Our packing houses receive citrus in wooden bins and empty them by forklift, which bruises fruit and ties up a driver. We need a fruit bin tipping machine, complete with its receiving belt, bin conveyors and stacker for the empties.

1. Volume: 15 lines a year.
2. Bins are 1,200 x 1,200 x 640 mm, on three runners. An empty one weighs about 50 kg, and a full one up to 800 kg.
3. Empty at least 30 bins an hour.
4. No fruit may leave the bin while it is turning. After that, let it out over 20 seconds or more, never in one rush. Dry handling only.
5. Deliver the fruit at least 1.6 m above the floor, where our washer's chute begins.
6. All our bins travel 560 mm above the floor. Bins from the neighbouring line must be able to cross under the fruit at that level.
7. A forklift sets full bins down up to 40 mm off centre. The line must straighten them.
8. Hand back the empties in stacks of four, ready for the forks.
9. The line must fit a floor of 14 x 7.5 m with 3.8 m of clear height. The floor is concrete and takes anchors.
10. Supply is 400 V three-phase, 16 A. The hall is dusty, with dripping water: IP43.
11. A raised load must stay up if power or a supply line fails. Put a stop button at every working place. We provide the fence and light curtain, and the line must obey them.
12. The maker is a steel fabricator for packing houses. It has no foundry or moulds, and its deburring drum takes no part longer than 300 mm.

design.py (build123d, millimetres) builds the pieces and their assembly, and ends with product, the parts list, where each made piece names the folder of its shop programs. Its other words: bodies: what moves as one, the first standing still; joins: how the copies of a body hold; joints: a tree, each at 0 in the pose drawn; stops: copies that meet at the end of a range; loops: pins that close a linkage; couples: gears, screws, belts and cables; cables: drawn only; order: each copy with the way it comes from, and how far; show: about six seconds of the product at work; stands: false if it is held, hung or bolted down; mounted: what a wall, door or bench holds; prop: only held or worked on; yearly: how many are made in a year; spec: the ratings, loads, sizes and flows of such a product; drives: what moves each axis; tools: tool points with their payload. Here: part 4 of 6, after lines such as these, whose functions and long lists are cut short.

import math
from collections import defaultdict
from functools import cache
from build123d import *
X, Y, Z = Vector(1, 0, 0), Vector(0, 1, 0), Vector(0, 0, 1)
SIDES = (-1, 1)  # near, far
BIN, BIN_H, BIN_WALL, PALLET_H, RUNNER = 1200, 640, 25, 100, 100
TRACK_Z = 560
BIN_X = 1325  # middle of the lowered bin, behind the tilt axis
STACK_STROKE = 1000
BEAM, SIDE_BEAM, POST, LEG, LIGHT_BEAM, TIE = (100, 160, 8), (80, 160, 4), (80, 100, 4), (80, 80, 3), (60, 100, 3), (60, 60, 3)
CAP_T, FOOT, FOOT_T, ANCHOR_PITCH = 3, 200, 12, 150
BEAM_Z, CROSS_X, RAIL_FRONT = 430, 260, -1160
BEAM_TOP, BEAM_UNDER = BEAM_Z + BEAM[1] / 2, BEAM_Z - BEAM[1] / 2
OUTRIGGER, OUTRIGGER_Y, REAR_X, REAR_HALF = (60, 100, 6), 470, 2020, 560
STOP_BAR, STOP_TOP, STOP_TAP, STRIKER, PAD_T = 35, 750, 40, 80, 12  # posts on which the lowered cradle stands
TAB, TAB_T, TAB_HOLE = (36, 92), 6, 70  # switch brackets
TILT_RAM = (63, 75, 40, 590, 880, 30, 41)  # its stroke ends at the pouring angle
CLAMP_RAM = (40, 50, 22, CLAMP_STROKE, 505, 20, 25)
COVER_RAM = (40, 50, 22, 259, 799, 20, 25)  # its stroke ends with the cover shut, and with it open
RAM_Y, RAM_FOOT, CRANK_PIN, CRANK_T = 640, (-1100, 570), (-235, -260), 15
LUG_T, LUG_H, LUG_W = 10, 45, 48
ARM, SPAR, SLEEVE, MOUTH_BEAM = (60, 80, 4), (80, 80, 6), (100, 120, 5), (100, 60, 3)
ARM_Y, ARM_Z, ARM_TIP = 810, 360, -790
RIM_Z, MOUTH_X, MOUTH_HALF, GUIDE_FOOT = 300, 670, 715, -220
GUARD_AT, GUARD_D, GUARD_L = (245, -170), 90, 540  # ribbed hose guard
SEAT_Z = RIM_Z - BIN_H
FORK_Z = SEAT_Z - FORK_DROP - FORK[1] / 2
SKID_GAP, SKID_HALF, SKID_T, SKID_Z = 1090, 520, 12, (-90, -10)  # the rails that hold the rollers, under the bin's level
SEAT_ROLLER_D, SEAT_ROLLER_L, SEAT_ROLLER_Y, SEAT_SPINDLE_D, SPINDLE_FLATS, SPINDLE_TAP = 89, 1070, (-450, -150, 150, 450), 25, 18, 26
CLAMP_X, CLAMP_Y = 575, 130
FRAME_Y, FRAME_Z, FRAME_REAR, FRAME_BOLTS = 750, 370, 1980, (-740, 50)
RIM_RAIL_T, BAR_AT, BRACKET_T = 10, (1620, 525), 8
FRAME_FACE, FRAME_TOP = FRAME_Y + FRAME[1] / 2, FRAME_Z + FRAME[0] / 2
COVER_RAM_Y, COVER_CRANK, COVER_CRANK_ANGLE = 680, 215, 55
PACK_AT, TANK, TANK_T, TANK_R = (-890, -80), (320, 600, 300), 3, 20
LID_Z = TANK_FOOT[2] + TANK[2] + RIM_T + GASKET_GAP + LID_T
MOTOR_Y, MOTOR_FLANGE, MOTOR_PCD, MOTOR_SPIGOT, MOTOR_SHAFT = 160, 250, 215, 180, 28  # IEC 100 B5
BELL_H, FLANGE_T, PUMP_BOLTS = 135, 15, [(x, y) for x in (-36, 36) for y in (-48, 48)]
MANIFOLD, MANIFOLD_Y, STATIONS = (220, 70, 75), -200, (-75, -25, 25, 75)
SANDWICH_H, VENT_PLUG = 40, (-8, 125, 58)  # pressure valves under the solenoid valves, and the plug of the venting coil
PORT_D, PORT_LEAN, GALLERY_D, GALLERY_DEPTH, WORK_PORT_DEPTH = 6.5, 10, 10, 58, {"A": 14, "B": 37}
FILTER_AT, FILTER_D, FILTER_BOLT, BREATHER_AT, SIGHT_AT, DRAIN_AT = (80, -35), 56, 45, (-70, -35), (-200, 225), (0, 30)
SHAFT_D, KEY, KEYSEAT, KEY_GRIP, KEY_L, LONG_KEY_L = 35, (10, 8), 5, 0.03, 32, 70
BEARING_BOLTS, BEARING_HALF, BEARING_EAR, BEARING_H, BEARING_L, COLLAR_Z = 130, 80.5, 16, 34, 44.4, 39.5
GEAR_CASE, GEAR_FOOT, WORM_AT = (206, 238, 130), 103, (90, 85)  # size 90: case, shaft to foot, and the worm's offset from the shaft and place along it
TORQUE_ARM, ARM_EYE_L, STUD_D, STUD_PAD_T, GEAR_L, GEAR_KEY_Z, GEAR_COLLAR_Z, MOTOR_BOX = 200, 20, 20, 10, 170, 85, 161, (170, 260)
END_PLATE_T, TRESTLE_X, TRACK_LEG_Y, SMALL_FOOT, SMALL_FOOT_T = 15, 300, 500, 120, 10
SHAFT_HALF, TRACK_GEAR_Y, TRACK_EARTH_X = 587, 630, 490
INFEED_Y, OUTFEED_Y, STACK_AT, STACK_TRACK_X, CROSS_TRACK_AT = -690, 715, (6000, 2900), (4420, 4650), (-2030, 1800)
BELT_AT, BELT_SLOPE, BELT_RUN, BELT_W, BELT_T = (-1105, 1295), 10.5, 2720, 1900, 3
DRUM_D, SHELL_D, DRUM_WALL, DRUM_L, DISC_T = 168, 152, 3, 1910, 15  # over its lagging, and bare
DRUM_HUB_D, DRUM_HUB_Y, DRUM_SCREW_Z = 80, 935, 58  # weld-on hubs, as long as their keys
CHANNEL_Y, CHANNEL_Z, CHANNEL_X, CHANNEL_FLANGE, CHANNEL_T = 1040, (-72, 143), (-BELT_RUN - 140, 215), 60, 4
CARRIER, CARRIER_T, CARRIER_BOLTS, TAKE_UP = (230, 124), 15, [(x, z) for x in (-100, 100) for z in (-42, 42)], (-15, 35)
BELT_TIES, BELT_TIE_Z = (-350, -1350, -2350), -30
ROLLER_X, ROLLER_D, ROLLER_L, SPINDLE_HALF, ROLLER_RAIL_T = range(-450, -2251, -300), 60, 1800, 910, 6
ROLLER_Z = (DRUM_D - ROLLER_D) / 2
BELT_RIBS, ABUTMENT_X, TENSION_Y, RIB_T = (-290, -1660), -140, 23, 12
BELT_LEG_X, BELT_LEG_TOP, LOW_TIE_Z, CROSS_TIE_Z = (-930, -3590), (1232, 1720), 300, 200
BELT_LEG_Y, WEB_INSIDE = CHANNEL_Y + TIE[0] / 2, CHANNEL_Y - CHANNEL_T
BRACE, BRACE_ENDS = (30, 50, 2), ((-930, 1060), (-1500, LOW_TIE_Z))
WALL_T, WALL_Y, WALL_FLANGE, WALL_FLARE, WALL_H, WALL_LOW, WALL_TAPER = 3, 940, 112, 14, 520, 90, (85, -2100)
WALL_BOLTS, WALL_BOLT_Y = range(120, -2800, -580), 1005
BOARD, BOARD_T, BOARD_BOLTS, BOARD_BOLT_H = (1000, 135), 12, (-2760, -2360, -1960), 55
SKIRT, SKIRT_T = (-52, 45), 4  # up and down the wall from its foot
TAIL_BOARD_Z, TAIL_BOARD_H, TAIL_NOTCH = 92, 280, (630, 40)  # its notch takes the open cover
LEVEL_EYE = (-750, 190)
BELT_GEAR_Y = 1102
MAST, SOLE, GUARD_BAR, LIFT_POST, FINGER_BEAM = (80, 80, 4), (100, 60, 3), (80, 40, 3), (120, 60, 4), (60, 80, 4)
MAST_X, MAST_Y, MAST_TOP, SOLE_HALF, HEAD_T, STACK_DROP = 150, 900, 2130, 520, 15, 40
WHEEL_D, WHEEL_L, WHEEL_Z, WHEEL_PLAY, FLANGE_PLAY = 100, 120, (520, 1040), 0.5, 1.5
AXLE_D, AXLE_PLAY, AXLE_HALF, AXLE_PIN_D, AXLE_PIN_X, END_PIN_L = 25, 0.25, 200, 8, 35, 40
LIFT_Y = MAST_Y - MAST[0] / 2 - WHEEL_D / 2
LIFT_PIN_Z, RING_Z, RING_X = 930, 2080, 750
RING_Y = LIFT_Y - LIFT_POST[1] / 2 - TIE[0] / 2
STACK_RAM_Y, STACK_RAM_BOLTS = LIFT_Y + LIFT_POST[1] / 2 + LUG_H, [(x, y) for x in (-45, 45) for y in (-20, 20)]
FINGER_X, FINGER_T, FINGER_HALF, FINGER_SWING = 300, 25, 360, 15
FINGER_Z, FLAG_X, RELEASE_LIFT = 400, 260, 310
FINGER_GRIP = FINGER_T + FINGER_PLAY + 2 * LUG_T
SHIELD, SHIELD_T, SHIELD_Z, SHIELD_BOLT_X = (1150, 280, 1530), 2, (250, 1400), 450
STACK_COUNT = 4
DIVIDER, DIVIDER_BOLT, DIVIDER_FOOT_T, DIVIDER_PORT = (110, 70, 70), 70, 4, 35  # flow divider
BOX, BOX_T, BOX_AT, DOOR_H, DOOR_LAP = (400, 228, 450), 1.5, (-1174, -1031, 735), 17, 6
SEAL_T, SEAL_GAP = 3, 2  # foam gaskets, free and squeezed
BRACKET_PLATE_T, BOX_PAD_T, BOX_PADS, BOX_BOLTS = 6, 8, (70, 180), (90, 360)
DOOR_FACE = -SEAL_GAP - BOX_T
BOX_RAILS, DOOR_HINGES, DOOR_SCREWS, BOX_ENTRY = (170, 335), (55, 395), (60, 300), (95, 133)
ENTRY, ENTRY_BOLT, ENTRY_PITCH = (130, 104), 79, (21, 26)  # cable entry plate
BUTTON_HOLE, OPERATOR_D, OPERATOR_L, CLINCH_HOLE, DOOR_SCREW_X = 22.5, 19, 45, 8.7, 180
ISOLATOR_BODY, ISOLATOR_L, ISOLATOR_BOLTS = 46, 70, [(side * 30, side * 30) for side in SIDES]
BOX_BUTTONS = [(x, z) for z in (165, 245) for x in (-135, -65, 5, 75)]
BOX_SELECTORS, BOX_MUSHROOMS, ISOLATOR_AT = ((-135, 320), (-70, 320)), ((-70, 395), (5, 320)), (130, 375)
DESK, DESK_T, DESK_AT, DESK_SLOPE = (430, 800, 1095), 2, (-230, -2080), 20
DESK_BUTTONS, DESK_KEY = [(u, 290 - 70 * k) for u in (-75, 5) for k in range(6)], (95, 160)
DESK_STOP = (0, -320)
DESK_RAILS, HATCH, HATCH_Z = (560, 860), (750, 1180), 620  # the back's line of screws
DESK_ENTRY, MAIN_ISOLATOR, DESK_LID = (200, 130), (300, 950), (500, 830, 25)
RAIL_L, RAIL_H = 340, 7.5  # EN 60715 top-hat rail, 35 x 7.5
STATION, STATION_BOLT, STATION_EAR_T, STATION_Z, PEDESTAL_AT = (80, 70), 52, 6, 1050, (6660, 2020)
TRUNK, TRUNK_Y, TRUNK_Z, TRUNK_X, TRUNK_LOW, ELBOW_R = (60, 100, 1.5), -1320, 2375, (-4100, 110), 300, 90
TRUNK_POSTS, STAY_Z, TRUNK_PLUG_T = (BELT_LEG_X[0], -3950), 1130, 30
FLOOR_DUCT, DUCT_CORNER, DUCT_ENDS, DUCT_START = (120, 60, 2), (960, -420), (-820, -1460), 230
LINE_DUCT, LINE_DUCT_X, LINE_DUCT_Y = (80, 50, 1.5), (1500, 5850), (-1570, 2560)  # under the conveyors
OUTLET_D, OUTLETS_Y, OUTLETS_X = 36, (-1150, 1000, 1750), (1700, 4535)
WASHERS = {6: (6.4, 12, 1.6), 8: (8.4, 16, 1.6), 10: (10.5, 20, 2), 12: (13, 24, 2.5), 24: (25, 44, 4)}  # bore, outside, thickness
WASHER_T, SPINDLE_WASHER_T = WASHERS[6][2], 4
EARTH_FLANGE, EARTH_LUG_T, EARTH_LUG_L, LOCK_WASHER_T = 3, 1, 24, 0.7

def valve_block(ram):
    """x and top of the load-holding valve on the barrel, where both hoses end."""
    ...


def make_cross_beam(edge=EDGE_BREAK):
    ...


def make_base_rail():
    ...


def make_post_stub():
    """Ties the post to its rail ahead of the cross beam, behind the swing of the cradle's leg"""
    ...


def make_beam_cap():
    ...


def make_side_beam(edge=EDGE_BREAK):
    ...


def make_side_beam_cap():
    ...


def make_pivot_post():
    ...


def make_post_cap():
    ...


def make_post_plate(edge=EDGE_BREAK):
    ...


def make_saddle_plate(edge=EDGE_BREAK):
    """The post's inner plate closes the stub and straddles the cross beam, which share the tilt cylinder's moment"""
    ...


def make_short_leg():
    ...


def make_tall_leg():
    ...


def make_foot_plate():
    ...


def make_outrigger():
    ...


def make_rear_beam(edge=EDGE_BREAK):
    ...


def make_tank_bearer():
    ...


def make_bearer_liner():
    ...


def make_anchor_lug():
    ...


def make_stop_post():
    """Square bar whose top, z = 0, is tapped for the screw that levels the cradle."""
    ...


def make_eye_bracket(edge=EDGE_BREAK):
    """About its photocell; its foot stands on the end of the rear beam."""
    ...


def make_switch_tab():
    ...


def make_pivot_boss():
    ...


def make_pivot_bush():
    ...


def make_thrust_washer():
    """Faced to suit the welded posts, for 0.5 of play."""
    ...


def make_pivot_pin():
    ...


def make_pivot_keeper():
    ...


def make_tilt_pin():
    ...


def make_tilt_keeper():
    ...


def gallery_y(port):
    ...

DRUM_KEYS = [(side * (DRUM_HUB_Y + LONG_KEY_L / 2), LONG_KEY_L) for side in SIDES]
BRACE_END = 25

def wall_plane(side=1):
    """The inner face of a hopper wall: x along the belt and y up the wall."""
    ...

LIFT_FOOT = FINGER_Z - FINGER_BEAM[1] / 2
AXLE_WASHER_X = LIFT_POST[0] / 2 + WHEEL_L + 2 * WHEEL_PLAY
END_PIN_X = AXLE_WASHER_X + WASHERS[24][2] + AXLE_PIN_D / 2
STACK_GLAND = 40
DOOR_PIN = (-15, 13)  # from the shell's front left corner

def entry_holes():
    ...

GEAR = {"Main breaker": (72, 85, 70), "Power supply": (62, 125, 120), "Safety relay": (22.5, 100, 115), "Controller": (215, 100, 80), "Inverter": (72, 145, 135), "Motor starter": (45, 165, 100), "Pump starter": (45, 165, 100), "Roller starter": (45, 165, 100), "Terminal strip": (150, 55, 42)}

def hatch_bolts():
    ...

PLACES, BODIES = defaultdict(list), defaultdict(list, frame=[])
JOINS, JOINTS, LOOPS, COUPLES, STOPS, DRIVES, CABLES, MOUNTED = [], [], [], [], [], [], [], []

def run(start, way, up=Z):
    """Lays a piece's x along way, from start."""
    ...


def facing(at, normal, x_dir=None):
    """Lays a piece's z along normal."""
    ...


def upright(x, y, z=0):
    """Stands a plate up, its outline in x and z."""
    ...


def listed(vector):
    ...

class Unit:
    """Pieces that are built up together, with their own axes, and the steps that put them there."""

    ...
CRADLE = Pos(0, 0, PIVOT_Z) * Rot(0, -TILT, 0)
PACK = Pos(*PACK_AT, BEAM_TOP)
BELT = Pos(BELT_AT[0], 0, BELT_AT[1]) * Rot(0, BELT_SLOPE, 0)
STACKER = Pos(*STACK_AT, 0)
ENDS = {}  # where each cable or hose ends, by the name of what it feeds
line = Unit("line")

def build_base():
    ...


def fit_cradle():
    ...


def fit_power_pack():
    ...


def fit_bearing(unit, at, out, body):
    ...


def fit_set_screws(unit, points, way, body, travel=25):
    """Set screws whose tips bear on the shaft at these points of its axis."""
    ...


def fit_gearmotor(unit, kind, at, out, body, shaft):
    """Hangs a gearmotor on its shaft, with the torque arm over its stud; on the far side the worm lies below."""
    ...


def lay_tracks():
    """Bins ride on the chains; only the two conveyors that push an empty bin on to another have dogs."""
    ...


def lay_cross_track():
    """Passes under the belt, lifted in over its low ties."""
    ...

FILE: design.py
def build_drum(body, piece, x):
    drum = Unit(f"{body} drum", BELT * Pos(x, 0, 0), body)
    shell = drum.put("Drum shell", run((0, 0, 0), Y))
    for side in SIDES:
        out = Y * side
        disc = drum.put("Drum disc", upright(0, side * (DRUM_L + DISC_T) / 2), out, 60, weld=shell)
        drum.put("Drum hub", facing(out * DRUM_HUB_Y, out, Z), out, 100, weld=disc)
    lagging = drum.step([drum.add("Drum lagging", run((0, 0, 0), Y), glue=shell)], None, in_place="wound")[0]
    keyed = Unit(f"{body} shaft", drum.frame, body)
    shaft = keyed.put(piece, run((0, 0, 0), Y))
    if body == "belt":
        keyed.put_all("Long key", [run((0, y, SHAFT_D / 2 - KEYSEAT), Y) for y, _ in DRUM_KEYS], Z, 20, press=shaft)
    drum.take(keyed, Y, 2 * BELT_GEAR_Y)
    for side in SIDES:
        fit_set_screws(drum, [Y * side * (DRUM_HUB_Y + DRUM_SCREW_Z)], X * side, body, 40)
    drum.joint(body, "hinge", "frame", (0, 0, 0), -Y)
    return drum, lagging, shaft


def fit_braces():
    """The near one crosses the button box, and swings down on its lower bolt to free the door."""
    top, foot = (Vector(x, 0, z) for x, z in BRACE_ENDS)
    down = (foot - top).normalized()
    for side in SIDES:
        out, face = Y * side, BELT_LEG_Y + TIE[0] / 2
        brace, middle = Unit(f"brace {side + 2}"), out * (face + BRACE[0] / 2)
        tube = brace.put("Leg brace", run(top - down * BRACE_END + middle, down, down.cross(Y)))
        brace.put_all("Brace liner", [facing(end + middle, out) for end in (top, foot)], out, 50, weld=tube)
        line.take(brace, out, 30)
        line.bolt((10, 100), [end + out * (face + BRACE[0]) for end in (top, foot)], out)
        line.step([line.add("Nut M10", facing(end + out * CHANNEL_Y, -out)) for end in (top, foot)], None, path=[-out * 30, (X - Z) * 90, out * 250])


def build_belt_conveyor():
    belt = Unit("belt conveyor", BELT)
    stand = belt.within(Location())
    ties = belt.put_all("Belt tie", [run((x, -WEB_INSIDE, BELT_TIE_Z), Y) for x in BELT_TIES], None)
    belt.put_all("Roller rail", [upright(0, side * (SPINDLE_HALF + ROLLER_RAIL_T / 2)) for side in SIDES], Z, weld=ties)
    cross_tie = stand.put("Cross tie", run((BELT_LEG_X[1], -CHANNEL_Y, CROSS_TIE_Z), Y), -Z)
    board = belt.put("Tail board", facing((0, 0, TAIL_BOARD_Z), X, Y), Z)
    for side, piece in zip(SIDES, ("Near belt frame", "Far belt frame")):
        out, y = Y * side, side * BELT_LEG_Y
        channel = belt.put(piece, Location(), out, weld=[*ties, board])
        belt.put_all("Frame rib", [facing((x, side * CHANNEL_Y, 0), X * side, out) for x in BELT_RIBS], out, 60, weld=channel)
        belt.put("Tension rib", facing((ABUTMENT_X, side * CHANNEL_Y, 0), X * side, out), out, 60, weld=channel)
        legs = [stand.put(leg, run((x, y, SMALL_FOOT_T), Z, X), out, weld=others) for leg, x, others in zip(("Tail leg", "Head leg"), BELT_LEG_X, (channel, [channel, cross_tie]))]
        low_tie = stand.put("Low tie", run((BELT_LEG_X[1] + TIE[0] / 2, y, LOW_TIE_Z), X), out, weld=legs)
        for (x, z), tube in zip(BRACE_ENDS, (legs[0], low_tie)):
            stand.put("Tie liner", upright(x, y, z), out, 80, weld=tube)
        for leg, x, top in zip(legs, BELT_LEG_X, BELT_LEG_TOP):
            stand.foot("Dark foot", SMALL_FOOT_T, x, y, leg)
            stand.cap("Tie cap", leg, (x, y, top), Z)
    pad = belt.put("Belt stud pad", upright(TORQUE_ARM - BELT_RUN, CHANNEL_Y + STUD_PAD_T / 2), Y, 100, weld=channel)
    belt.put("Belt stud", facing((TORQUE_ARM - BELT_RUN, CHANNEL_Y + STUD_PAD_T, 0), Y), Y, 100, weld=pad)
    stand.within(Pos(BOX_AT)).put("Box bracket", facing(((BOX[0] + BRACKET_PLATE_T) / 2 + BOX_PAD_T, 0, 0), X, Y), -X, 60, weld="Tail leg-1")
    stand.earth_stud("belt", (BELT_LEG_X[0], -CHANNEL_Y, 2 * LOW_TIE_Z), Y, -Z, "Tail leg-1")
    station = stand.within(upright(BELT_LEG_X[1], -CHANNEL_Y - TIE[0] - BRACKET_T, STATION_Z))
    station.put("Station plate", Pos(0, 0, -BRACKET_T / 2), Z, 60, weld="Head leg-1")
    stand.earth_lug("belt")
    station.stop_station("belt stop")

    rollers = []
    for number, x in enumerate(ROLLER_X, 1):
        place = facing((x, 0, ROLLER_Z), Y)
        rollers.append(belt.step([belt.add("Roller shell", place, f"roller {number}"), belt.add("Roller spindle", place)], Z)[0])
        belt.joint(f"roller {number}", "hinge", "frame", (x, 0, ROLLER_Z), -Y)
    for side in SIDES:
        belt.bolt((10, 20), [(x, side * (SPINDLE_HALF + ROLLER_RAIL_T), ROLLER_Z) for x in ROLLER_X], Y * side)
    shells = {}
    for body, piece, x, way in (("belt tail", "Tail shaft", 0, X), ("belt", "Head shaft", -BELT_RUN, -X)):
        drum, shells[body], shaft = build_drum(body, piece, x)
        belt.take(drum, way, 350)
        for side in SIDES:
            out, face = Y * side, Vector(x, side * (CHANNEL_Y + CARRIER_T), 0)
            belt.put("Bearing carrier", upright(x, side * (CHANNEL_Y + CARRIER_T / 2)), out, 260)
            for u, z in CARRIER_BOLTS:
                for fastener, under in (("Washer M10", 0), ("Bolt M10x20", WASHERS[10][2])):
                    belt.put(fastener, facing((x + u, side * (WEB_INSIDE - under), z), -out), path=[-out * 80, Z * 6 * z])
            fit_bearing(belt, face, out, body)
            fit_set_screws(belt, [face + out * COLLAR_Z], Z, body)
    band = belt.step([belt.add("Belt", Location())], None, in_place="wound")[0]  # drawn in open and spliced on the frame
    for body, wheel in (("belt tail", shells["belt tail"]), *((f"roller {number}", roller) for number, roller in enumerate(rollers, 1))):
        COUPLES.append({"follows": body, "drive": "belt", "between": [wheel, shells["belt"]], "belt": band})
    pair = fit_gearmotor(belt, "Belt", Vector(-BELT_RUN, BELT_GEAR_Y, 0), Y, "belt", shaft)
    # 0.75 kW through 70:1 at 66%: 20 rpm and 0.18 m/s; the worm holds the belt. At 235 Nm the shafts see 70 MPa, with no weld on them
    DRIVES.append({"joint": "belt", "by": pair, "rated": 235, "peak": 300, "speed": 120})

    for side, piece in zip(SIDES, ("Near hopper wall", "Far hopper wall")):
        out, y = Y * side, side * (CHANNEL_Y + TENSION_Y)
        screw = Unit(f"tension screw {side + 2}", BELT)
        screw.put("Bolt M12x120", facing((-BEARING_HALF - 120, y, 0), -X))
        screw.put("Nut M12", facing((ABUTMENT_X - RIB_T / 2, y, 0), -X), X, 80)
        belt.take(screw, -X, 70)
        hopper = belt.put(piece, Location(), out)
        belt.bolt((8, 16), [(x, side * WALL_BOLT_Y, CHANNEL_Z[1] + WALL_T) for x in WALL_BOLTS], Z)
        belt.step([belt.add("Nut M8", facing((x, side * WALL_BOLT_Y, CHANNEL_Z[1] - CHANNEL_T), -Z)) for x in WALL_BOLTS], None, path=[-Z * 18, -out * 200])
        wall = belt.within(BELT * Location(wall_plane(side)))
        wall.put("Hopper skirt", Pos(0, 0, side * SKIRT_T / 2), Y, 200, glue=hopper)
        wall.put("Side board", Pos(0, 0, -side * (WALL_T + BOARD_T / 2)), Y, 200)
        wall.put_all("Large washer", [facing((x, BOARD_BOLT_H, -side * (WALL_T + BOARD_T)), -Z * side) for x in BOARD_BOLTS], -Z * side, 20)
        wall.bolt((6, 25), [(x, BOARD_BOLT_H, 0) for x in BOARD_BOLTS], Z * side, WALL_T + BOARD_T + WASHER_T)
    wall.sensor("fruit level", "Photocell", (*LEVEL_EYE, -WALL_T), Z, 15)
    wall.put("Sensor nut", Pos(*LEVEL_EYE, 0), Z, 30)
    return belt


def fit_operators(unit, piece, points, thickness):
    """On a panel whose face is z = 0."""
    unit.put_all(piece, [Pos(*at) for at in points], Z, OPERATOR_L + 10)
    unit.put_all("Ring nut", [facing((*at, -thickness), -Z) for at in points], -Z, OPERATOR_L + 10)


def fit_gear(unit, rail, wall, kinds):
    """Clips switchgear side by side on to a rail that lies on this wall."""
    on_wall, x = unit.within(unit.frame * wall), 10 - RAIL_L / 2
    for kind in kinds:
        x += GEAR[kind][0] / 2
        ENDS[on_wall.put(kind, Pos(x, 0, 0), Z, 500, snap=rail)] = on_wall.within(on_wall.frame * Pos(x, 0, 0))
        x += GEAR[kind][0] / 2 + 8


def fit_entry(unit, wall, thickness):
    """On a wall whose outside is z = 0."""
    on_wall = unit.within(unit.frame * wall)
    on_wall.put("Cable entry", Pos(0, 0, 4), Z, 30)
    on_wall.bolt((6, 20), [(side * ENTRY_BOLT, 0, 8) for side in SIDES], Z, 8 + thickness)
    return on_wall


def fit_isolator(unit, name, wall, thickness):
    """On a wall whose outside is z = 0."""
    on_wall = ENDS[name] = unit.within(unit.frame * wall)
    isolator = on_wall.put("Isolator", Location(), Z, ISOLATOR_L + 10)
    on_wall.bolt((4, 16), [(*at, 6) for at in ISOLATOR_BOLTS], Z, 6 + thickness)
    on_wall.put("Isolator knob", Pos(0, 0, 6), Z, 30, press=isolator)


def fit_button_box():
    box = Unit("button box", Pos(BOX_AT))
    width, depth, height = BOX
    shell = box.put("Box shell", Location())
    box.put("Box floor", Pos(0, 0, BOX_T / 2), -Z, 30, weld=shell)
    box.put("Box roof", Pos(0, 0, height - BOX_T / 2), Z, 30, weld=shell)
    walls = [upright(0, depth - BOX_T, z) for z in BOX_RAILS]
    rails = box.put_all("Mounting rail", walls, -Y, 260, weld=shell)  # spot welds
    box.put_all("Box pad", [facing(((width + BOX_PAD_T) / 2, y, 0), X, Y) for y in BOX_PADS], X, 20, weld=shell)
    box.put_all("Door catch", [Pos(DOOR_SCREW_X, 0, z) for z in DOOR_SCREWS], -Y, 30, weld=shell)
    box.put_all("Hinge knuckle", [Pos(-width / 2, 0, z) for z in DOOR_HINGES], -X, 30, weld=shell)
    box.earth_stud("box", (30 - width / 2, depth - BOX_T, 60), -Y, X, shell)
    box.earth_lug("box")
    ENDS["box entry"] = fit_entry(box, facing((*BOX_ENTRY, 0), -Z), BOX_T)
    fit_gear(box, rails[0], walls[0], ["Terminal strip", "Terminal strip"])
    fit_gear(box, rails[1], walls[1], ["Pump starter"])

    door = Unit("box door", box.frame)
    leaf = door.put("Box door", upright(0, DOOR_FACE, height / 2))
    door.put_all("Hinge leaf", [Pos(-width / 2, 0, z) for z in DOOR_HINGES], -X, 30, weld=leaf)
    door.earth_stud("door", (40 - width / 2, -SEAL_GAP, 80), Y, X, leaf)
    door.earth_lug("door")
    door.put("Door gasket", upright(0, SEAL_T / 2 - SEAL_GAP, height / 2), Y, 40, glue=leaf)
    face = ENDS["box door"] = door.within(box.frame * upright(0, DOOR_FACE, 0))
    for piece, points in (("Black button", BOX_BUTTONS), ("Selector", BOX_SELECTORS), ("Stop button", BOX_MUSHROOMS)):
        fit_operators(face, piece, points, BOX_T)
    fit_isolator(face, "pump isolator", Pos(*ISOLATOR_AT), BOX_T)
    box.take(door, path=[Z * 24, -Y * 300], turn={"at": listed(box.point(Vector(*DOOR_PIN) - X * width / 2)), "axis": listed(Z), "angle": -90})
    box.put_all("Sealing washer", [upright(DOOR_SCREW_X, DOOR_FACE, z) for z in DOOR_SCREWS], -Y, 20)
    box.bolt((6, 12), [(DOOR_SCREW_X, DOOR_FACE - WASHER_T, z) for z in DOOR_SCREWS], -Y)
    line.take(box, -Y, 400)
    line.within(box.frame).bolt((6, 12), [(width / 2 + BOX_PAD_T + BRACKET_PLATE_T, y, z) for y in BOX_PADS for z in BOX_BOLTS], X)


def fit_desk():
    desk = Unit("desk", Pos(*DESK_AT, 0))
    depth, width, height = DESK
    shell = desk.put("Desk shell", Location())
    MOUNTED.append(desk.put("Desk floor", Pos(0, 0, DESK_T / 2), -Z, 30, weld=shell))
    walls = [facing((DESK_T, y, z), X, Y) for z in DESK_RAILS for y in (-180, 180)]
    rails = desk.put_all("Mounting rail", walls, X, 500, weld=shell)  # spot welds
    desk.earth_stud("desk", (30, -20, DESK_T), Z, Y, "Desk floor-1")
    back, inside = Unit("desk frame", desk.frame), depth - SEAL_GAP - DESK_T
    hatch = back.put("Desk frame", facing((inside + DESK_T / 2, 0, 0), X, Y), weld=shell)
    back.put_all("Clinch nut", [facing((inside, y, z), -X) for y, z in hatch_bolts()], -X, 20, press=hatch)
    desk.take(back, X, 100)
    top = desk.within(desk.frame * Pos(0, 0, height) * Rot(0, -DESK_SLOPE, 0) * Pos(DESK_LID[0] / 2 - 25, 0, DESK_T))
    top.put("Desk top", Location(), Z, 100, weld=[shell, hatch])
    desk.earth_lug("desk")
    fit_operators(top, "Pilot button", DESK_BUTTONS, DESK_T)
    fit_operators(top, "Key switch", [DESK_KEY], DESK_T)
    fit_operators(top, "Stop button", [DESK_STOP], DESK_T)
    fit_isolator(desk, "main isolator", upright(MAIN_ISOLATOR[0], -width / 2, MAIN_ISOLATOR[1]), DESK_T)
    ENDS["desk entry"] = fit_entry(desk, facing((DESK_ENTRY[0], width / 2, DESK_ENTRY[1]), Y), DESK_T)
    ENDS["desk top"] = top
    line.take(desk, -Y, 600)
    desk = line.within(desk.frame)
    rows = (["Motor starter"] * 5 + ["Roller starter"], ["Terminal strip", "Terminal strip"], ["Controller", "Safety relay", "Power supply"], ["Inverter", "Main breaker"])
    for rail, wall, kinds in zip(rails, walls, rows):
        fit_gear(desk, rail, wall, kinds)
    desk.put("Desk gasket", facing((depth - SEAL_GAP + SEAL_T / 2, 0, 0), X, Y), X, 100, glue=hatch)
    desk.put("Desk back", facing((depth + DESK_T / 2, 0, 0), X, Y), X, 100)
    desk.bolt((6, 12), [(depth + DESK_T, y, z) for y, z in hatch_bolts()], X)


def build_trunking():
    trunk = Unit("trunking")
    start, x = TRUNK_X
    top = trunk.put("Trunking run", run((start, TRUNK_Y, TRUNK_Z), X))
    bend = trunk.put("Flat elbow", upright(x - ELBOW_R, TRUNK_Y, TRUNK_Z - ELBOW_R), X, weld=top)
    drop = trunk.put("Trunking drop", run((x, TRUNK_Y, TRUNK_LOW + ELBOW_R), Z, X), -Z, weld=bend)
    bend = trunk.put("Riser elbow", facing((x, TRUNK_Y - ELBOW_R, TRUNK_LOW + ELBOW_R), -X, Y), -Z, weld=drop)
    tail = trunk.put("Trunking tail", run((x, TRUNK_Y - ELBOW_R, TRUNK_LOW), -Y, X), -Y, weld=bend)
    trunk.earth_stud("trunking", (x, TRUNK_Y - 2 * ELBOW_R, TRUNK_LOW - TRUNK[0] / 2), -Z, -Y, tail)
    trunk.put("Trunking plug", upright(x, DESK_AT[1] + DESK[1] / 2 - 10 + TRUNK_PLUG_T / 2, TRUNK_LOW), -Y, 60, glue=tail)
    for post_x in TRUNK_POSTS[::-1]:
        post = trunk.put("Trunking post", run((post_x, TRUNK_Y, SMALL_FOOT_T), Z, X), -Z, weld=top)
        trunk.foot("Green foot", SMALL_FOOT_T, post_x, TRUNK_Y, post)
    trunk.put("Post stay", run((post_x, TRUNK_Y + TIE[0] / 2, STAY_Z), Y, X), Y, weld=[post, "Tail leg-1"])  # to the leg on site, and touched up
    trunk.earth_lug("trunking")
    return trunk


def lay_floor_ducts():
    duct, z = Unit("floor duct"), FLOOR_DUCT[1] / 2
    first = duct.put("Long floor duct", run((DUCT_ENDS[0], DUCT_CORNER[1], z), X, Y))
    second = duct.put("Short floor duct", run((DUCT_CORNER[0], DUCT_ENDS[1], z), Y, X), -Y, weld=first)
    MOUNTED.extend([first, second, duct.put("Desk floor duct", run((DUCT_START, DUCT_ENDS[1], z), X, -Y), -X, weld=second)])
    line.take(duct)

    duct, z, x, (near, far) = Unit("line duct"), LINE_DUCT[1] / 2, LINE_DUCT_X[0], LINE_DUCT_Y
    first = duct.put("Cross duct", run((x, near, z), Y, X))
    MOUNTED.extend([first, duct.put("Infeed duct", run((DUCT_START, near, z), X, -Y), -X, weld=first)])
    MOUNTED.append(duct.put("Stacker duct", run((x, far, z), X, Y), X, weld=first))
    for tube, across, outlets in ((first, X, [Vector(x, y, z) for y in OUTLETS_Y]), (MOUNTED[-1], Y, [Vector(at, far, z) for at in OUTLETS_X])):
        for way in (-across, across):
            duct.put_all("Duct grommet", [facing(at + way * LINE_DUCT[0] / 2, way) for at in outlets], way, 20, press=tube)
    line.take(duct, Z)


def fit_pedestal():
    stand = Unit("pedestal", Pos(*PEDESTAL_AT, 0))
    post = stand.put("Pedestal", run((0, 0, SMALL_FOOT_T), Z, X))
    stand.foot("Small foot", SMALL_FOOT_T, 0, 0, post)
    top = stand.within(stand.frame * facing((0, 0, STATION_Z + BRACKET_T), Z, -X))
    top.put("Pedestal plate", Pos(0, 0, -BRACKET_T / 2), Z, 60, weld=post)
    top.stop_station("stacker stop")
    line.take(stand, X, 300)


def build_carriage():
    carriage = Unit("carriage", STACKER, "carriage")
    end = carriage.put("Ring end", run((-RING_X, -RING_Y, RING_Z), Y, -X))
    beams, posts = [], {}
    for side in SIDES:
        out = Y * side
        ring = carriage.put("Ring side", run((-RING_X, side * RING_Y, RING_Z), X, out), out, weld=end)
        carriage.cap("Ring cap", ring, (LIFT_POST[0] / 2, side * RING_Y, RING_Z), X)
        post = posts[side] = carriage.put("Lift post", run((0, side * LIFT_Y, LIFT_FOOT), Z, Y), out, weld=ring)
        beams.append(carriage.put("Finger beam", run((-FINGER_HALF, side * RING_Y, FINGER_Z), X), -out, weld=post))
        carriage.lugs("Cream lug", (0, side * (LIFT_Y + LIFT_POST[1] / 2), LIFT_PIN_Z), out, X, post)
        for x in SIDES:
            carriage.lugs("Cream lug", (x * FINGER_X, side * (RING_Y - FINGER_BEAM[0] / 2), FINGER_Z), -out, X, beams[-1], FINGER_GRIP)
    carriage.put("Switch flag", run((FLAG_X, -RING_Y - FINGER_BEAM[0] / 2, FINGER_Z), -Y, X), -Y, weld=beams[0])
    fingers = []
    for side, beam in zip(SIDES, beams):
        out = Y * side
        for x in SIDES:
            name, pin = f"finger {len(fingers) + 1}", Vector(x * FINGER_X, side * (RING_Y - FINGER_BEAM[0] / 2 - LUG_H), FINGER_Z)
            finger = carriage.put("Latch finger", facing(pin, X * side, out), -out, 200, name)
            carriage.pin(pin, X * x, out, grip=FINGER_GRIP)
            carriage.joint(name, "hinge", "carriage", pin, -X * side, range=[0, FINGER_SWING])
            STOPS.extend({"joint": name, "at": at, "between": [finger, beam]} for at in (0, FINGER_SWING))
            fingers.append(name)
    rollers = []
    for side, z in [(side, z) for side in SIDES for z in WHEEL_Z]:
        middle = Vector(0, side * LIFT_Y, z)
        axle = carriage.put("Roller axle", facing(middle, X, Z), X, 2 * AXLE_HALF)
        carriage.put("Axle pin", facing(middle + X * AXLE_PIN_X, Y), -Y * side, LIFT_POST[1] + 10, press=[axle, posts[side]])
        for x in SIDES:
            name, out = f"mast roller {len(rollers) + 1}", X * x
            at = middle + out * (LIFT_POST[0] / 2 + WHEEL_PLAY)
            rollers.append((name, carriage.put("Mast roller", facing(at, out), out, AXLE_HALF, name), side, x))
            carriage.joint(name, "hinge", "carriage", at, X)
            carriage.put("Washer M24", facing(middle + out * AXLE_WASHER_X, out), out, 25)
            carriage.put("End pin", facing(middle + out * END_PIN_X, Y), -Y * side, END_PIN_L, press=axle)
    carriage.joint("stack lift", "slide", "frame", (0, 0, RING_Z), Z, "carriage", range=[-STACK_DROP, STACK_STROKE - STACK_DROP])
    return carriage, fingers, rollers


def fit_stacker():
    stacker, masts = line.within(STACKER), {}
    carriage, fingers, rollers = build_carriage()
    line.take(carriage, Z, 2200)
    for side, name in zip(SIDES, ("near stack", "far stack")):
        out, y, frame = Y * side, side * MAST_Y, Unit(f"{name} frame", STACKER)
        sole = frame.put("Stacker sole", run((-SOLE_HALF, y, FOOT_T + SOLE[1] / 2), X))
        for x in SIDES:
            frame.foot("Foot plate", FOOT_T, x * (SOLE_HALF - FOOT / 2), y, sole)
            masts[side, x] = frame.put("Mast", run((x * MAST_X, y, FOOT_T + SOLE[1]), Z, X), Z, weld=sole)
        pair, head = [masts[side, x] for x in SIDES], Vector(0, side * STACK_RAM_Y, MAST_TOP + HEAD_T)
        frame.put("Mast head", facing(head - Z * HEAD_T / 2, Z, X * side), Z, weld=pair)
        face = side * (MAST_Y + MAST[0] / 2 + GUARD_BAR[0] + PAD_T)
        for z in SHIELD_Z:
            bar = frame.put("Guard bar", run((-SOLE_HALF, y + side * (MAST[0] + GUARD_BAR[0]) / 2, z), X), out, weld=pair)
            frame.put_all("Guard pad", [upright(x * SHIELD_BOLT_X, face - side * PAD_T / 2, z) for x in SIDES], out, 30, weld=bar)
        if side < 0:
            divider = frame.within(STACKER * Pos(0, y - (MAST[0] + GUARD_BAR[0]) / 2, SHIELD_Z[0] + GUARD_BAR[1] / 2 + PAD_T))
            divider.put_all("Guard pad", [Pos(x * DIVIDER_BOLT, 0, -PAD_T / 2) for x in SIDES], Z, 30, weld="Guard bar-1")
            levels = {"stack down": FINGER_Z - STACK_DROP, "stack free": FINGER_Z + RELEASE_LIFT, "stack up": FINGER_Z - STACK_DROP + STACK_STROKE - 60}
            frame.put_all("Switch tab", [run((MAST_X + MAST[0] / 2, y + 15, z), X, Y) for z in levels.values()], X, weld=pair[1])
            for switch, z in levels.items():
                frame.sensor(switch, "Proximity switch", (FLAG_X, y + 15 - TAB_T / 2, z), Y, 32)
            divider.put("Flow divider", Location(), Z, 100)
            divider.bolt((6, 12), [(x * DIVIDER_BOLT, 0, DIVIDER_FOOT_T) for x in SIDES], Z)
            ENDS["divider"] = divider
        line.take(frame, out, 300)  # brought up to the rollers and shimmed plumb before it is anchored; the open ring springs over what is left
        eye_at = Vector(0, side * STACK_RAM_Y, LIFT_PIN_Z)
        ram = stacker.step([stacker.add("Stack barrel", facing(head, Z, X * side)), stacker.add("Stack rod", run(eye_at, -Z, Y), f"{name} rod")], Z, 1300)
        stacker.joint(f"{name} rod", "slide", "frame", eye_at, Z, range=[-STACK_DROP, STACK_STROKE - STACK_DROP])
        LOOPS.append({"between": [f"{name} rod", "carriage"], "at": listed(stacker.point(eye_at)), "axis": listed(X)})
        ENDS[name] = stacker.within(STACKER * facing(head, Z, X * side))
        stacker.bolt((10, 25), [head + (u, v, FLANGE_T) for u, v in STACK_RAM_BOLTS], Z)
        stacker.pin(eye_at, X, -out, "carriage")
        stacker.put("Stacker guard", facing((0, face, 0), Z, X * side), out, 400)
        stacker.bolt((6, 12), [(x * SHIELD_BOLT_X, face + side * SHIELD_T, z) for x in SIDES for z in SHIELD_Z], out)
    COUPLES.extend({"follows": name, "drive": "stack lift", "between": [roller, masts[side, x]], "friction": True} for name, roller, side, x in rollers)
    # 2 x 40/22 on the rod side, reduced to 50 bar and kept in step by the flow divider; the carriage and four empty bins weigh 3 kN
    DRIVES.append({"joint": "stack lift", "by": ram, "rated": 8000, "peak": 8700, "speed": 79, "brake": True})
    lifted = [copy for body in ("carriage", "near stack rod", "far stack rod", *fingers, *(roller[0] for roller in rollers)) for copy in BODIES[body]]
    below = stacker.step([stacker.add("Bin", Pos(0, 0, TRACK_Z), "stack")], -X, 1500, aside=dict.fromkeys(lifted, [0, 0, STACK_STROKE - STACK_DROP]))[0]
    for level in range(1, STACK_COUNT):
        below = stacker.put("Bin", Pos(0, 0, TRACK_Z + level * BIN_H), Z, 1000, "stack", rests=below)
    # The stack stays on its chains when the fingers drop away, and rides out while the carriage waits at "stack free", where a bin's wall holds them back;
    stacker.joint("stack removal", "slide", "carriage", (0, 0, TRACK_Z), X, "stack", range=[0, 1500], loose=True, after=dict.fromkeys(fingers, FINGER_SWING))



HOSE_D, MAINS_D, MOTOR_D, ROLLER_LEAD_D, VALVE_D, SENSOR_D = 14, 12, 10, 7, 6, 5
LOOP_X, LOOP_Z = -660, 400  # where the free loops to the cradle begin
POWER_LOOM, CONTROL_LOOM, EARTH_WIRE = (7, "black plastic"), (5, "#274b9f plastic"), (4, "#9db52a plastic")
TRACKS = ("infeed", "outfeed", "transfer", "stack track", "cross track")
cradle_side = Unit("cradle", CRADLE, "cradle")


def laid(diameter, body, corners):
    """Straight runs between corners, with a bend of four diameters at each."""
    corners = [Vector(corner) for corner in corners]
    corners = [corner for corner, before in zip(corners, [None, *corners]) if before is None or (corner - before).length > 0.1]
    runs = [b - a for a, b in zip(corners, corners[1:])]
    ways = [leg.normalized() for leg in runs]
    needs = [0, *(4 * diameter * math.tan(math.radians(a.get_angle(b)) / 2) for a, b in zip(ways, ways[1:])), 0]
    room = [min(1, (leg.length - 1) / (a + b + 1e-9)) for leg, a, b in zip(runs, needs, needs[1:])]
    spots = [(corners[0], ways[0])]
    for k, corner in enumerate(corners[1:-1], 1):
        back = needs[k] * min(room[k - 1], room[k])
        if back > 0.5:
            spots += [(corner - ways[k - 1] * back, ways[k - 1]), (corner + ways[k] * back, ways[k])]
    return [[body, listed(at), listed(way)] for at, way in [*spots, (corners[-1], ways[-1])]]


def cable(diameter, *stretches, finish="black rubber"):
    """Each stretch is (body, corners); between two stretches the cable hangs free."""
    CABLES.append({"d": diameter, "finish": finish, "through": [spot for body, corners in stretches for spot in laid(diameter, body, corners)]})


def lead(name, *spots):
    """A stretch on the body that carries this end."""
    return ENDS[name].body, ENDS[name].points(*spots)


def on_cradle(*spots):
    return "cradle", cradle_side.points(*spots)


def floor(diameter, *spots):
    return [(x, y, diameter / 2) for x, y in spots]


def run_hoses():
    lid, stacker = line.within(PACK * Pos(0, 0, LID_Z)), line.within(STACKER)
    low, front = MANIFOLD[2] - GALLERY_DEPTH, MANIFOLD_Y - MANIFOLD[1] / 2 - 24
    supply, back = MANIFOLD_Y + gallery_y("P"), MANIFOLD_Y + gallery_y("T")
    cable(HOSE_D, ("frame", lid.points((0, MOTOR_Y - 55, -BELL_H - 50), (0, supply, -BELL_H - 50), (0, supply, -24))))
    cable(HOSE_D, ("frame", lid.points((MANIFOLD[0] / 2 + 24, back, low), (200, back, low), (200, FILTER_AT[1], 24), (FILTER_AT[0] + 50, FILTER_AT[1], 24))))
    for port, depth in zip(SIDES, WORK_PORT_DEPTH.values()):
        lane, nipples = 9 * port, lid.points(*[(x, front, MANIFOLD[2] - depth) for x in STATIONS])
        drop = LOOP_X - lane
        # Forward off the manifold, back along the tank and down behind it
        clamp, cover, stack = ([at, (at.X, y, at.Z), (drop, y, at.Z), (drop, y, z)] for at, y, z in zip(nipples[1:], (-480, -460, -440), (LOOP_Z, LOOP_Z + 20, 200)))

        x, top = valve_block(TILT_RAM)
        x += 2 * lane
        cable(HOSE_D, ("frame", [nipples[0], nipples[0] - Y * 80]), lead("near tilt", (x, 0, top + 40), (x, 0, top)))
        across = [(RAM_FOOT[0] + lane, side * 380, BEAM_TOP - 20) for side in SIDES]
        cable(HOSE_D, lead("near tilt", (x, 20, top - 15), (x, 50, top - 15)), ("frame", across), lead("far tilt", (x, -50, top - 15), (x, -20, top - 15)))

        (x, top), y = valve_block(CLAMP_RAM), lane - CLAMP_Y
        x += 2 * lane
        level = RIM_Z - MOUTH_BEAM[1] / 2 - x
        rising = on_cradle((0, y, 0), (200, y, 0), (300, -CLAMP_Y, level), (400, -CLAMP_Y, level))
        cable(HOSE_D, ("frame", [*clamp, (drop, y, LOOP_Z), (drop + 80, y, LOOP_Z)]), rising, lead("near clamp", (x, 0, top + 20), (x, 0, top)))
        cable(HOSE_D, lead("near clamp", (x, -20, top - 15), (x, -40, top - 15)), lead("far clamp", (x, 40, top - 15), (x, 20, top - 15)))

        (x, top), y, guard = valve_block(COVER_RAM), lane - 220, GUARD_AT[0] + lane
        x += 2 * lane
        outside, over = -FRAME_FACE - 20, FRAME_TOP + 30 + lane
        guarded = [(guard, y, 0), (guard, y, GUARD_AT[1]), (guard, -ARM_Y - 95, GUARD_AT[1]), (guard, -ARM_Y - 95, 0), (guard, outside, 200), (guard, outside, over)]
        rising = on_cradle((0, y, 0), *guarded, (400, -FRAME_Y, over), (880, -FRAME_Y, over))
        cable(HOSE_D, ("frame", [*cover, (drop, y, LOOP_Z + 20), (drop + 80, y, LOOP_Z + 20)]), rising, lead("near cover", (x, 60, top + 70), (x, 0, top + 70), (x, 0, top)))
        behind = [(BAR_AT[0] + lane, y, BAR_AT[1] - 35) for y in (-COVER_RAM_Y, COVER_RAM_Y)]
        along = [(BAR_AT[0] - 200, side * COVER_RAM_Y, BAR_AT[1] - 35) for side in SIDES]
        cable(HOSE_D, lead("near cover", (x, 0, -25), (x, 0, -40)), on_cradle(along[0], *behind, along[1]), lead("far cover", (x, 0, -40), (x, 0, -25)))

        def down_mast(side, height):
            """From the valve round the mast head, down between the masts and over the sole."""
            z, between, inside = MAST_TOP + HEAD_T + STACK_GLAND + height, MAST_Y + 28, MAST_Y - 115
            way = [(STACK_RAM_Y + 57, z), (MAST_Y + 105, z), (MAST_Y + 105, MAST_TOP - 50), (between, MAST_TOP - 250), (between, 130), (inside, 130), (inside, HOSE_D / 2)]
            return stacker.points(*[(lane, side * y, z) for y, z in way])

        # Under the tipper and its conveyors, beside the duct
        x, y, end = LINE_DUCT_X[0] - 90 + lane, LINE_DUCT_Y[1] + 90 - lane, STACK_AT[0] - DIVIDER_PORT * (port < 0) - 70 * (port > 0)
        supply_run = [*stack, (drop, -300 - lane, 200), *floor(HOSE_D, (drop, -300 - lane), (x, -300 - lane), (x, y), (end, y))]
        near, far = down_mast(-1, 20), down_mast(1, 20)
        if port < 0:
            divider, (_, width, height) = ENDS["divider"], DIVIDER
            inlet, outlet = (divider.points((u, width / 2 + 15, height / 2), (u, width / 2 + 70, height / 2)) for u in (-DIVIDER_PORT, DIVIDER_PORT))
            over_sole = lambda start: [*start, *[(start[1].X, at.Y, at.Z) for at in (Vector(0, start[1].Y, near[-2].Z), *near[-2:])]]
            cable(HOSE_D, ("frame", [*supply_run, *over_sole(inlet)[::-1]]))
            cable(HOSE_D, ("frame", [*divider.points(*[(-DIVIDER_PORT, 0, height + up) for up in (15, 120)]), near[3] - Z * 1200, *near[3::-1]]))
            cable(HOSE_D, ("frame", [*over_sole(outlet), (outlet[0].X, STACK_AT[1], HOSE_D / 2), far[-1] - Y * 300, *far[::-1]]))
        else:
            cable(HOSE_D, ("frame", [*supply_run, near[-1] + Y * 200, *near[::-1]]))
            cable(HOSE_D, ("frame", [*down_mast(-1, 60), *down_mast(1, 60)[::-1]]))


def terminal(gear, side, along=0, reach=35):
    """From a housing's upper or lower terminals, straight out."""
    _, height, depth = GEAR[gear.split("-")[0]]
    return ENDS[gear].points(*[(along, side * (height / 2 + out), (RAIL_H + 0.7 * depth) / 2) for out in (0, reach)])


def link(first, second, ahead, loom):
    """Panel wiring between two sets of terminals, this far in front of their wall."""
    (a, b), (c, d), wall = terminal(*first, reach=28), terminal(*second, reach=28), ENDS[first[0]]
    front = [at + wall.way(Z) * (ahead - (at - wall.frame.position).dot(wall.way(Z))) for at in (b, d)]
    cable(loom[0], ("frame", [a, b, *front, d, c]), finish=loom[1])


def wire_operators(panel_name, spots, gear, ahead):
    """A lead from the back of each button to the terminals."""
    for k, at in enumerate(spots):
        start, end = terminal(gear, 1, 10 * k - 60, 22)
        back = ENDS[panel_name].points((*at, -OPERATOR_L - 30), (*at, -OPERATOR_L))
        cable(CONTROL_LOOM[0], ("frame", [start, end, end + ENDS[gear].way(Z) * ahead, *back]), finish=CONTROL_LOOM[1])


DESK_HOLES, BOX_HOLES = entry_holes()[::-1], entry_holes()


def out_of_desk(gear, along, y, z):
    """Down from the terminals, out through the next free membrane, and into a duct at this y and z."""
    start, hole = terminal(gear, -1, along)[0], ENDS["desk entry"].point((*DESK_HOLES.pop(0), 0))
    return [start, (start.X, start.Y, hole.Z), (hole.X, start.Y, hole.Z), (hole.X, y, hole.Z), (DUCT_START - 60, y, z)]


def through_floor_duct(gear, along, lane, z=10):
    """From the desk to the duct's open end by the power pack."""
    x, y = DUCT_CORNER[0] + lane, DUCT_CORNER[1] + lane
    return [*out_of_desk(gear, along, DUCT_ENDS[1] - lane, z), (x, DUCT_ENDS[1] - lane, z), (x, y, z), (DUCT_ENDS[0] - 90 - lane, y, z)]


def through_line_duct(gear, along, lane, z, outlet=None, side=0, shift=0):
    """From the desk to an outlet, and out on this side, so far from its middle; without one, to the duct's open end."""
    (x, end), (near, far), middle = LINE_DUCT_X, LINE_DUCT_Y, LINE_DUCT[1] / 2
    corners = [*out_of_desk(gear, along, near + lane, z), (x - lane, near + lane, z)]
    if outlet in OUTLETS_Y:
        return [*corners, (x - lane, outlet - 100, z), (x - lane, outlet + shift, middle), (x + 120 * side, outlet + shift, middle)]
    corners.append((x - lane, far + lane, z))
    if outlet:
        return [*corners, (outlet - 100, far + lane, z), (outlet + shift, far + lane, middle), (outlet + shift, far + 120 * side, middle)]
    return [*corners, (end + 40, far + lane, z)]


def on_floor(diameter, start, ends, x_first):
    """On from a duct, round one corner on the floor, to the foot of these points."""
    (x, y, _), foot = start[-1], ends[-1]
    corner = Vector(foot.X, y, diameter / 2) if x_first else Vector(x, foot.Y, diameter / 2)
    cable(diameter, ("frame", [*start, corner, (foot.X, foot.Y, diameter / 2), *ends[::-1]]))


def into_box(z):
    """Up from this level in a bundle, through the next free membrane, to the terminals."""
    x, y = BOX_HOLES.pop(0)
    hole, bundle = ENDS["box entry"].points((x, y, 0), (70 + x / 3, y / 3, 200))
    return [(bundle.X, bundle.Y, z), bundle, hole - Z * 50, hole + Z * 40, *terminal("Terminal strip-2", -1, x + y / 4)[::-1]]


def motor_lead(name):
    """Out of a geared motor's terminal box, and clear of its fins."""
    (y, z), x = WORM_AT, MOTOR_BOX[1]
    return ENDS[name].points((x, y, z + 105), (x + 60, y, z + 105))


def earth(name, *corners):
    """From a lug's crimp, on by these corners."""
    crimp = ENDS[f"{name} earth"].points(*[(EARTH_LUG_L + run_out, 0, EARTH_LUG_T / 2) for run_out in (0, 25)])
    cable(EARTH_WIRE[0], ("frame", [*crimp, *corners]), finish=EARTH_WIRE[1])


def behind_isolator(name, side, back):
    return ENDS[name].points(*[(0, 12 * side, -ISOLATOR_L - out) for out in (back, 0)])

def wire_desk():
    breaker = terminal("Main breaker-1", -1, reach=100)
    x, feed, switched = TRUNK_X[1], behind_isolator("main isolator", -1, 60), behind_isolator("main isolator", 1, 120)
    cable(MAINS_D, ("frame", [(TRUNK_X[0], TRUNK_Y, TRUNK_Z), (x, TRUNK_Y, TRUNK_Z), (x, TRUNK_Y, TRUNK_LOW), (x, feed[0].Y, TRUNK_LOW), *feed]))
    cable(MAINS_D, ("frame", [*switched[::-1], (switched[0].X, breaker[1].Y, breaker[1].Z), *breaker[::-1]]))
    earth("desk", *terminal("Terminal strip-3", -1, -65)[::-1])

    for diameter, along, lane in ((MAINS_D, -50, -38), (HOSE_D, -20, -24), (HOSE_D, 10, -9)):  # pump supply, and two 25-core control cables
        start = through_floor_duct("Terminal strip-3", along, lane)
        cable(diameter, ("frame", [*start, (start[-1][0], -880 + lane, 10), *into_box(10)]))
    belt, side, (head_x, leg_y) = line.within(BELT), -CHANNEL_Y - 19, (BELT_LEG_X[1] + 45, BELT_LEG_Y + 45)
    tail, head = belt.points((CHANNEL_X[1] + 30, side, CHANNEL_Z[1] - 2), (260 - BELT_RUN, side, CHANNEL_Z[1] - 2))
    start, motor = through_floor_duct("Inverter-1", 0, 4), motor_lead("belt")
    legs = [(head_x, -leg_y, head.Z - 80), (head_x, -leg_y, CROSS_TIE_Z), (head_x, leg_y, CROSS_TIE_Z), (head_x, leg_y, 1200), (motor[-1].X, motor[-1].Y, 1400)]
    cable(MOTOR_D, ("frame", [*start, (start[-1][0], -880, 10), (tail.X, side, 15), tail, head, *legs, *motor[::-1]]), finish="#8a97b0 rubber")
    start, (plug, out) = through_floor_duct("Terminal strip-3", 55, 13), ENDS["belt stop"].points((0, 0, 0), (0, 0, 90))
    x, y, z = BELT_LEG_X[0] - 70, -CHANNEL_Y + 3, LOW_TIE_Z - 10
    cable(SENSOR_D, ("frame", [*start, (x, start[-1][1], 10), (x, y, 10), (x, y, z), (head_x, y, z), (head_x, y, out.Z - 100), (head_x, out.Y, out.Z - 100), out, plug]))  # along the low tie

    # Seat rollers: by the loop to the cradle, a second loop to the seat, and on from the near roller to the far one
    start, (near, *_, far), y = through_floor_duct("Roller starter-1", 0, 45), SEAT_ROLLER_Y, -40
    on_seat = lambda *spots: ("seat", cradle_side.points(*spots))
    x, top, under = (SKID_GAP + SEAT_ROLLER_L) / 4, SEAT_Z - (SEAT_ROLLER_D - SEAT_SPINDLE_D) / 2, FORK_Z - 40
    over = lambda x, end: [(x, end, top), (x, 0.9 * end, top + 12)]
    rising = [*start, (start[-1][0], y, 10), (LOOP_X - 60, y, 10), (LOOP_X - 60, y, LOOP_Z), (LOOP_X + 80, y, LOOP_Z)]
    cable(ROLLER_LEAD_D, ("frame", rising), on_cradle((0, y, 0), (380, y, 0), (380, y, -120)), on_seat((490, y, under), (BIN_X - x, y, under), (BIN_X - x, y, top + 12), *over(BIN_X - x, near)[::-1]))
    cable(ROLLER_LEAD_D, on_seat(*over(BIN_X + x, near), *over(BIN_X + x, far)[::-1]))

    # Chain motors and the sensors of the conveyors and stacker: lane, outlet and side of the duct
    plug_of = lambda name, reach=25: ENDS[name].points((0, 0, 0), (0, 0, reach))
    motors = {"infeed": (12, OUTLETS_Y[0], 1), "outfeed": (-24, OUTLETS_Y[2], -1), "transfer": (-12, OUTLETS_X[1], -1, -6), "stack track": (0, OUTLETS_X[1], -1, 6)}
    for k, (name, (lane, outlet, *leaving)) in enumerate(motors.items(), 1):
        on_floor(MOTOR_D, through_line_duct(f"Motor starter-{k}", 0, lane, 7, outlet, *leaving), motor_lead(name), outlet in OUTLETS_Y)
    for diameter, gear, along, lane, ends in ((MOTOR_D, "Motor starter-5", 0, 30, motor_lead("cross track")), (SENSOR_D, "Terminal strip-4", -70, 20, plug_of("cross track eye"))):
        start = through_floor_duct(gear, along, lane)
        x = CROSS_TRACK_AT[0] + 10 * lane
        on_floor(diameter, [*start, (x, start[-1][1], 10), (x, ends[0].Y - 160, diameter / 2)], ends, True)
    for name in TRACKS:
        earth(name, *ENDS[name].points(*[(reach, WORM_AT[0] - 28, WORM_AT[1] + 105) for reach in (TRACK_EARTH_X + 60, MOTOR_BOX[1])]))
    sensors = {"infeed eye": (OUTLETS_Y[0], -1), "outfeed eye": (OUTLETS_Y[1], -1), "outfeed dog": (OUTLETS_Y[2], 1), "transfer eye": (OUTLETS_X[0], 1), "transfer dog": (OUTLETS_X[1], 1), "stack track eye": (), "stack track end eye": ()}
    for k, (name, leaving) in enumerate(sensors.items()):
        on_floor(SENSOR_D, through_line_duct("Terminal strip-4", 12 * k - 58, 5 * k - 2, 16, *leaving), plug_of(name), name == "outfeed dog")
    for k, name in enumerate(("stack down", "stack free", "stack up")):
        start, (plug, out) = through_line_duct("Terminal strip-4", 30 + 12 * k, -5 * k - 12, 16), plug_of(name)
        foot = Vector(plug.X + 42 + 8 * k, STACK_AT[1] - MAST_Y + 85, SENSOR_D / 2)
        on_floor(SENSOR_D, start, [plug, out, Vector(foot.X, out.Y, out.Z), Vector(foot.X, foot.Y, out.Z)], True)
    plug, out = ENDS["stacker stop"].points((0, 0, 0), (0, 0, 90))
    start, post = through_line_duct("Terminal strip-3", 68, -7, 16), Vector(out.X, PEDESTAL_AT[1] + 30, 0)
    on_floor(SENSOR_D, [*start, (STACK_AT[0] + 380, start[-1][1], 3), (STACK_AT[0] + 380, PEDESTAL_AT[1] + 230, 3)], [plug, out, out - Z * 60, post + Z * (out.Z - 160), post + Z * 120, out - Z * (out.Z - 50)], True)
    *inside, outside, _ = out_of_desk("Terminal strip-3", 40, DESK_AT[1] + DESK[1] / 2 + 80, 0)
    earth("trunking", outside, *inside[::-1])

    starters = [*(f"Motor starter-{k + 1}" for k in range(5)), "Roller starter-1"]
    for k, gear in enumerate(("Power supply-1", "Inverter-1", "Terminal strip-3", *starters)):
        link(("Main breaker-1", 1, 7.5 * k - 30), (gear, 1, -12), 150 + 4 * k, POWER_LOOM)
    for k, gear in enumerate(("Safety relay-1", "Inverter-1", "Terminal strip-3", "Terminal strip-4", *starters)):
        link(("Controller-1", -1, 15 * k - 70), (gear, 1, 0), 190 + 4 * k, CONTROL_LOOM)
    for k, gear in enumerate(("Controller-1", "Safety relay-1")):
        link(("Power supply-1", -1, 20 * k - 10), (gear, -1, 75 - 80 * k), 135 + 4 * k, CONTROL_LOOM)
    for k, gear in enumerate(("Inverter-1", "Terminal strip-3", starters[0])):
        link(("Safety relay-1", -1, 4 * k), (gear, 1, 12), 230 + 4 * k, CONTROL_LOOM)
    wire_operators("desk top", [*DESK_BUTTONS, DESK_KEY], "Controller-1", 110)
    start, end = terminal("Safety relay-1", 1, 0, 22)
    cable(CONTROL_LOOM[0], ("frame", [start, end, end + X * 110, *ENDS["desk top"].points((*DESK_STOP, -OPERATOR_L - 30), (*DESK_STOP, -OPERATOR_L))]), finish=CONTROL_LOOM[1])


def wire_button_box():
    lid, under = line.within(PACK * Pos(0, 0, LID_Z)), BEAM_UNDER - 30

    def to_box(diameter, x, z, corners, *stretches):
        """From the terminals to x at this level, and on by these corners."""
        start = into_box(z)[::-1]
        cable(diameter, ("frame", [*start, (x, -720, z), *corners]), *stretches)

    targets = [(MOTOR_D, lid.points((107, MOTOR_Y - 50, 175), (107, MOTOR_Y - 120, 175)))]
    plugs = [Vector(x, MANIFOLD_Y - 60, MANIFOLD[2] + SANDWICH_H + 72) for x in STATIONS[::-1]] + [Vector(STATIONS[0], MANIFOLD_Y, MANIFOLD[2]) + VENT_PLUG]
    targets += [(VALVE_D, lid.points(plug, (plug.X, plug.Y, 240))) for plug in plugs]
    for diameter, (end, near) in targets:
        x = min(end.X, PACK_AT[0] + STATIONS[-1])
        to_box(diameter, x, under, [(x, -540, under), (x, -540, near.Z), (end.X, -420, near.Z), near, end])
    for k, name in enumerate(("seat down", "seat up", "cover open", "cover shut")):
        x, y, plug = -900 - 8 * k, 175 + 8 * k, (CRADLE.inverse() * ENDS[name].frame).position
        if name.startswith("seat"):
            way = [(400, y, 0), (plug.X, y, plug.Z - 60), (plug.X, y, plug.Z), plug]
        else:
            outside = plug.Y + 30 + 4 * k
            way = [(380, y, 0), (380, y, 50), (380, outside, 50), (380, outside, plug.Z), (plug.X, outside, plug.Z), plug]
        to_box(SENSOR_D, x, under, [(x, y, under), (LOOP_X, y, LOOP_Z), (LOOP_X + 80, y, LOOP_Z)], on_cradle((0, y, 0), *way))
    for k, (name, reach) in enumerate((("cradle up", 60), ("cradle down", 40), ("bin present", 40))):
        x, y, (plug, out) = -985 + 7 * k, 300 - 7 * k, ENDS[name].points((0, 0, 0), (0, 0, reach))
        way = floor(SENSOR_D, (out.X, y), (out.X, out.Y))
        if name == "bin present":  # under the far outrigger
            rear = REAR_X - 80
            way = [*floor(SENSOR_D, (MOUTH_X, y)), *[(u, v, BEAM_UNDER - 3) for u, v in ((MOUTH_X, OUTRIGGER_Y), (rear, OUTRIGGER_Y), (rear, REAR_HALF + 10), (out.X, REAR_HALF + 10))]]
        to_box(SENSOR_D, x, SENSOR_D / 2, [*floor(SENSOR_D, (x, y)), *way, out, plug])
    plug, out = ENDS["fruit level"].points((0, 0, 0), (0, 0, 100))
    x, y = BELT_LEG_X[0] - 70, BELT_LEG_Y + 70
    to_box(SENSOR_D, x, SENSOR_D / 2, [(x, y, SENSOR_D / 2), (x, y, BELT_LEG_TOP[0]), (out.X, y, BELT_LEG_TOP[0] + 160), out, plug])
    for name, z in (("base", BEAM_Z), ("belt", 480)):
        earth(name, *into_box(z))

    for name, along in (("box", -35), ("door", -10)):
        earth(name, *terminal("Terminal strip-1", -1, along)[::-1])
    for gear, side in (("Terminal strip-2", -1), ("Pump starter-1", 1)):
        start, end = terminal(gear, 1, 0, 24)
        cable(POWER_LOOM[0], ("frame", [start, end, end - Y * 50, *behind_isolator("pump isolator", side, 28)]), finish=POWER_LOOM[1])
    link(("Pump starter-1", -1, -10), ("Terminal strip-1", 1, 65), 80, POWER_LOOM)
    link(("Pump starter-1", -1, 10), ("Terminal strip-2", 1, -60), 85, CONTROL_LOOM)
    wire_operators("box door", [*BOX_BUTTONS, *BOX_SELECTORS, *BOX_MUSHROOMS], "Terminal strip-1", 95)


lay_floor_ducts()
line.take(build_base(), Z, 700)
fit_power_pack()
lay_tracks()
line.take(build_belt_conveyor(), -X, 1200)
fit_cradle()
fit_stacker()
fit_pedestal()
lay_cross_track()
fit_button_box()
fit_braces()
line.take(build_trunking(), -Y, 600)
fit_desk()
run_hoses()
wire_desk()
wire_button_box()

if __name__ == "__main__":
    assembly = Compound(children=[
        *[place * make_cross_beam() for place in PLACES["Cross beam"]],  # Cross beam
        *[place * make_base_rail() for place in PLACES["Base rail"]],  # Base rail
        *[place * make_post_stub() for place in PLACES["Post stub"]],  # Post stub
        *[place * make_beam_cap() for place in PLACES["Beam cap"]],  # Beam cap
        *[place * make_side_beam() for place in PLACES["Side beam"]],  # Side beam
        *[place * make_side_beam_cap() for place in PLACES["Side beam cap"]],  # Side beam cap
        *[place * make_pivot_post() for place in PLACES["Pivot post"]],  # Pivot post
        *[place * make_post_cap() for place in PLACES["Post cap"]],  # Post cap
        *[place * make_post_plate() for place in PLACES["Post plate"]],  # Post plate
        *[place * make_saddle_plate() for place in PLACES["Saddle plate"]],  # Saddle plate
        *[place * make_short_leg() for place in PLACES["Short leg"]],  # Short leg
        *[place * make_tall_leg() for place in PLACES["Tall leg"]],  # Tall leg
        *[place * make_foot_plate() for place in PLACES["Foot plate"]],  # Foot plate
        *[place * make_outrigger() for place in PLACES["Outrigger"]],  # Outrigger
        *[place * make_rear_beam() for place in PLACES["Rear beam"]],  # Rear beam
        *[place * make_tank_bearer() for place in PLACES["Tank bearer"]],  # Tank bearer
        *[place * make_bearer_liner() for place in PLACES["Bearer liner"]],  # Bearer liner
        *[place * make_bearer_liner() for place in PLACES["Tie liner"]],  # Tie liner
        *[place * make_anchor_lug() for place in PLACES["Anchor lug"]],  # Anchor lug
        *[place * make_stop_post() for place in PLACES["Stop post"]],  # Stop post
        *[place * make_eye_bracket() for place in PLACES["Eye bracket"]],  # Eye bracket
        *[place * make_switch_tab() for place in PLACES["Switch tab"]],  # Switch tab
        *[place * make_switch_tab() for place in PLACES["Red switch tab"]],  # Red switch tab
        *[place * make_pivot_boss() for place in PLACES["Pivot boss"]],  # Pivot boss
        *[place * make_pivot_bush() for place in PLACES["Pivot bush"]],  # Pivot bush
        *[place * make_thrust_washer() for place in PLACES["Thrust washer"]],  # Thrust washer
        *[place * make_pivot_pin() for place in PLACES["Pivot pin"]],  # Pivot pin
        *[place * make_pivot_keeper() for place in PLACES["Pivot keeper"]],  # Pivot keeper
        *[place * make_tilt_pin() for place in PLACES["Tilt pin"]],  # Tilt pin
        *[place * make_tilt_keeper() for place in PLACES["Tilt keeper"]],  # Tilt keeper
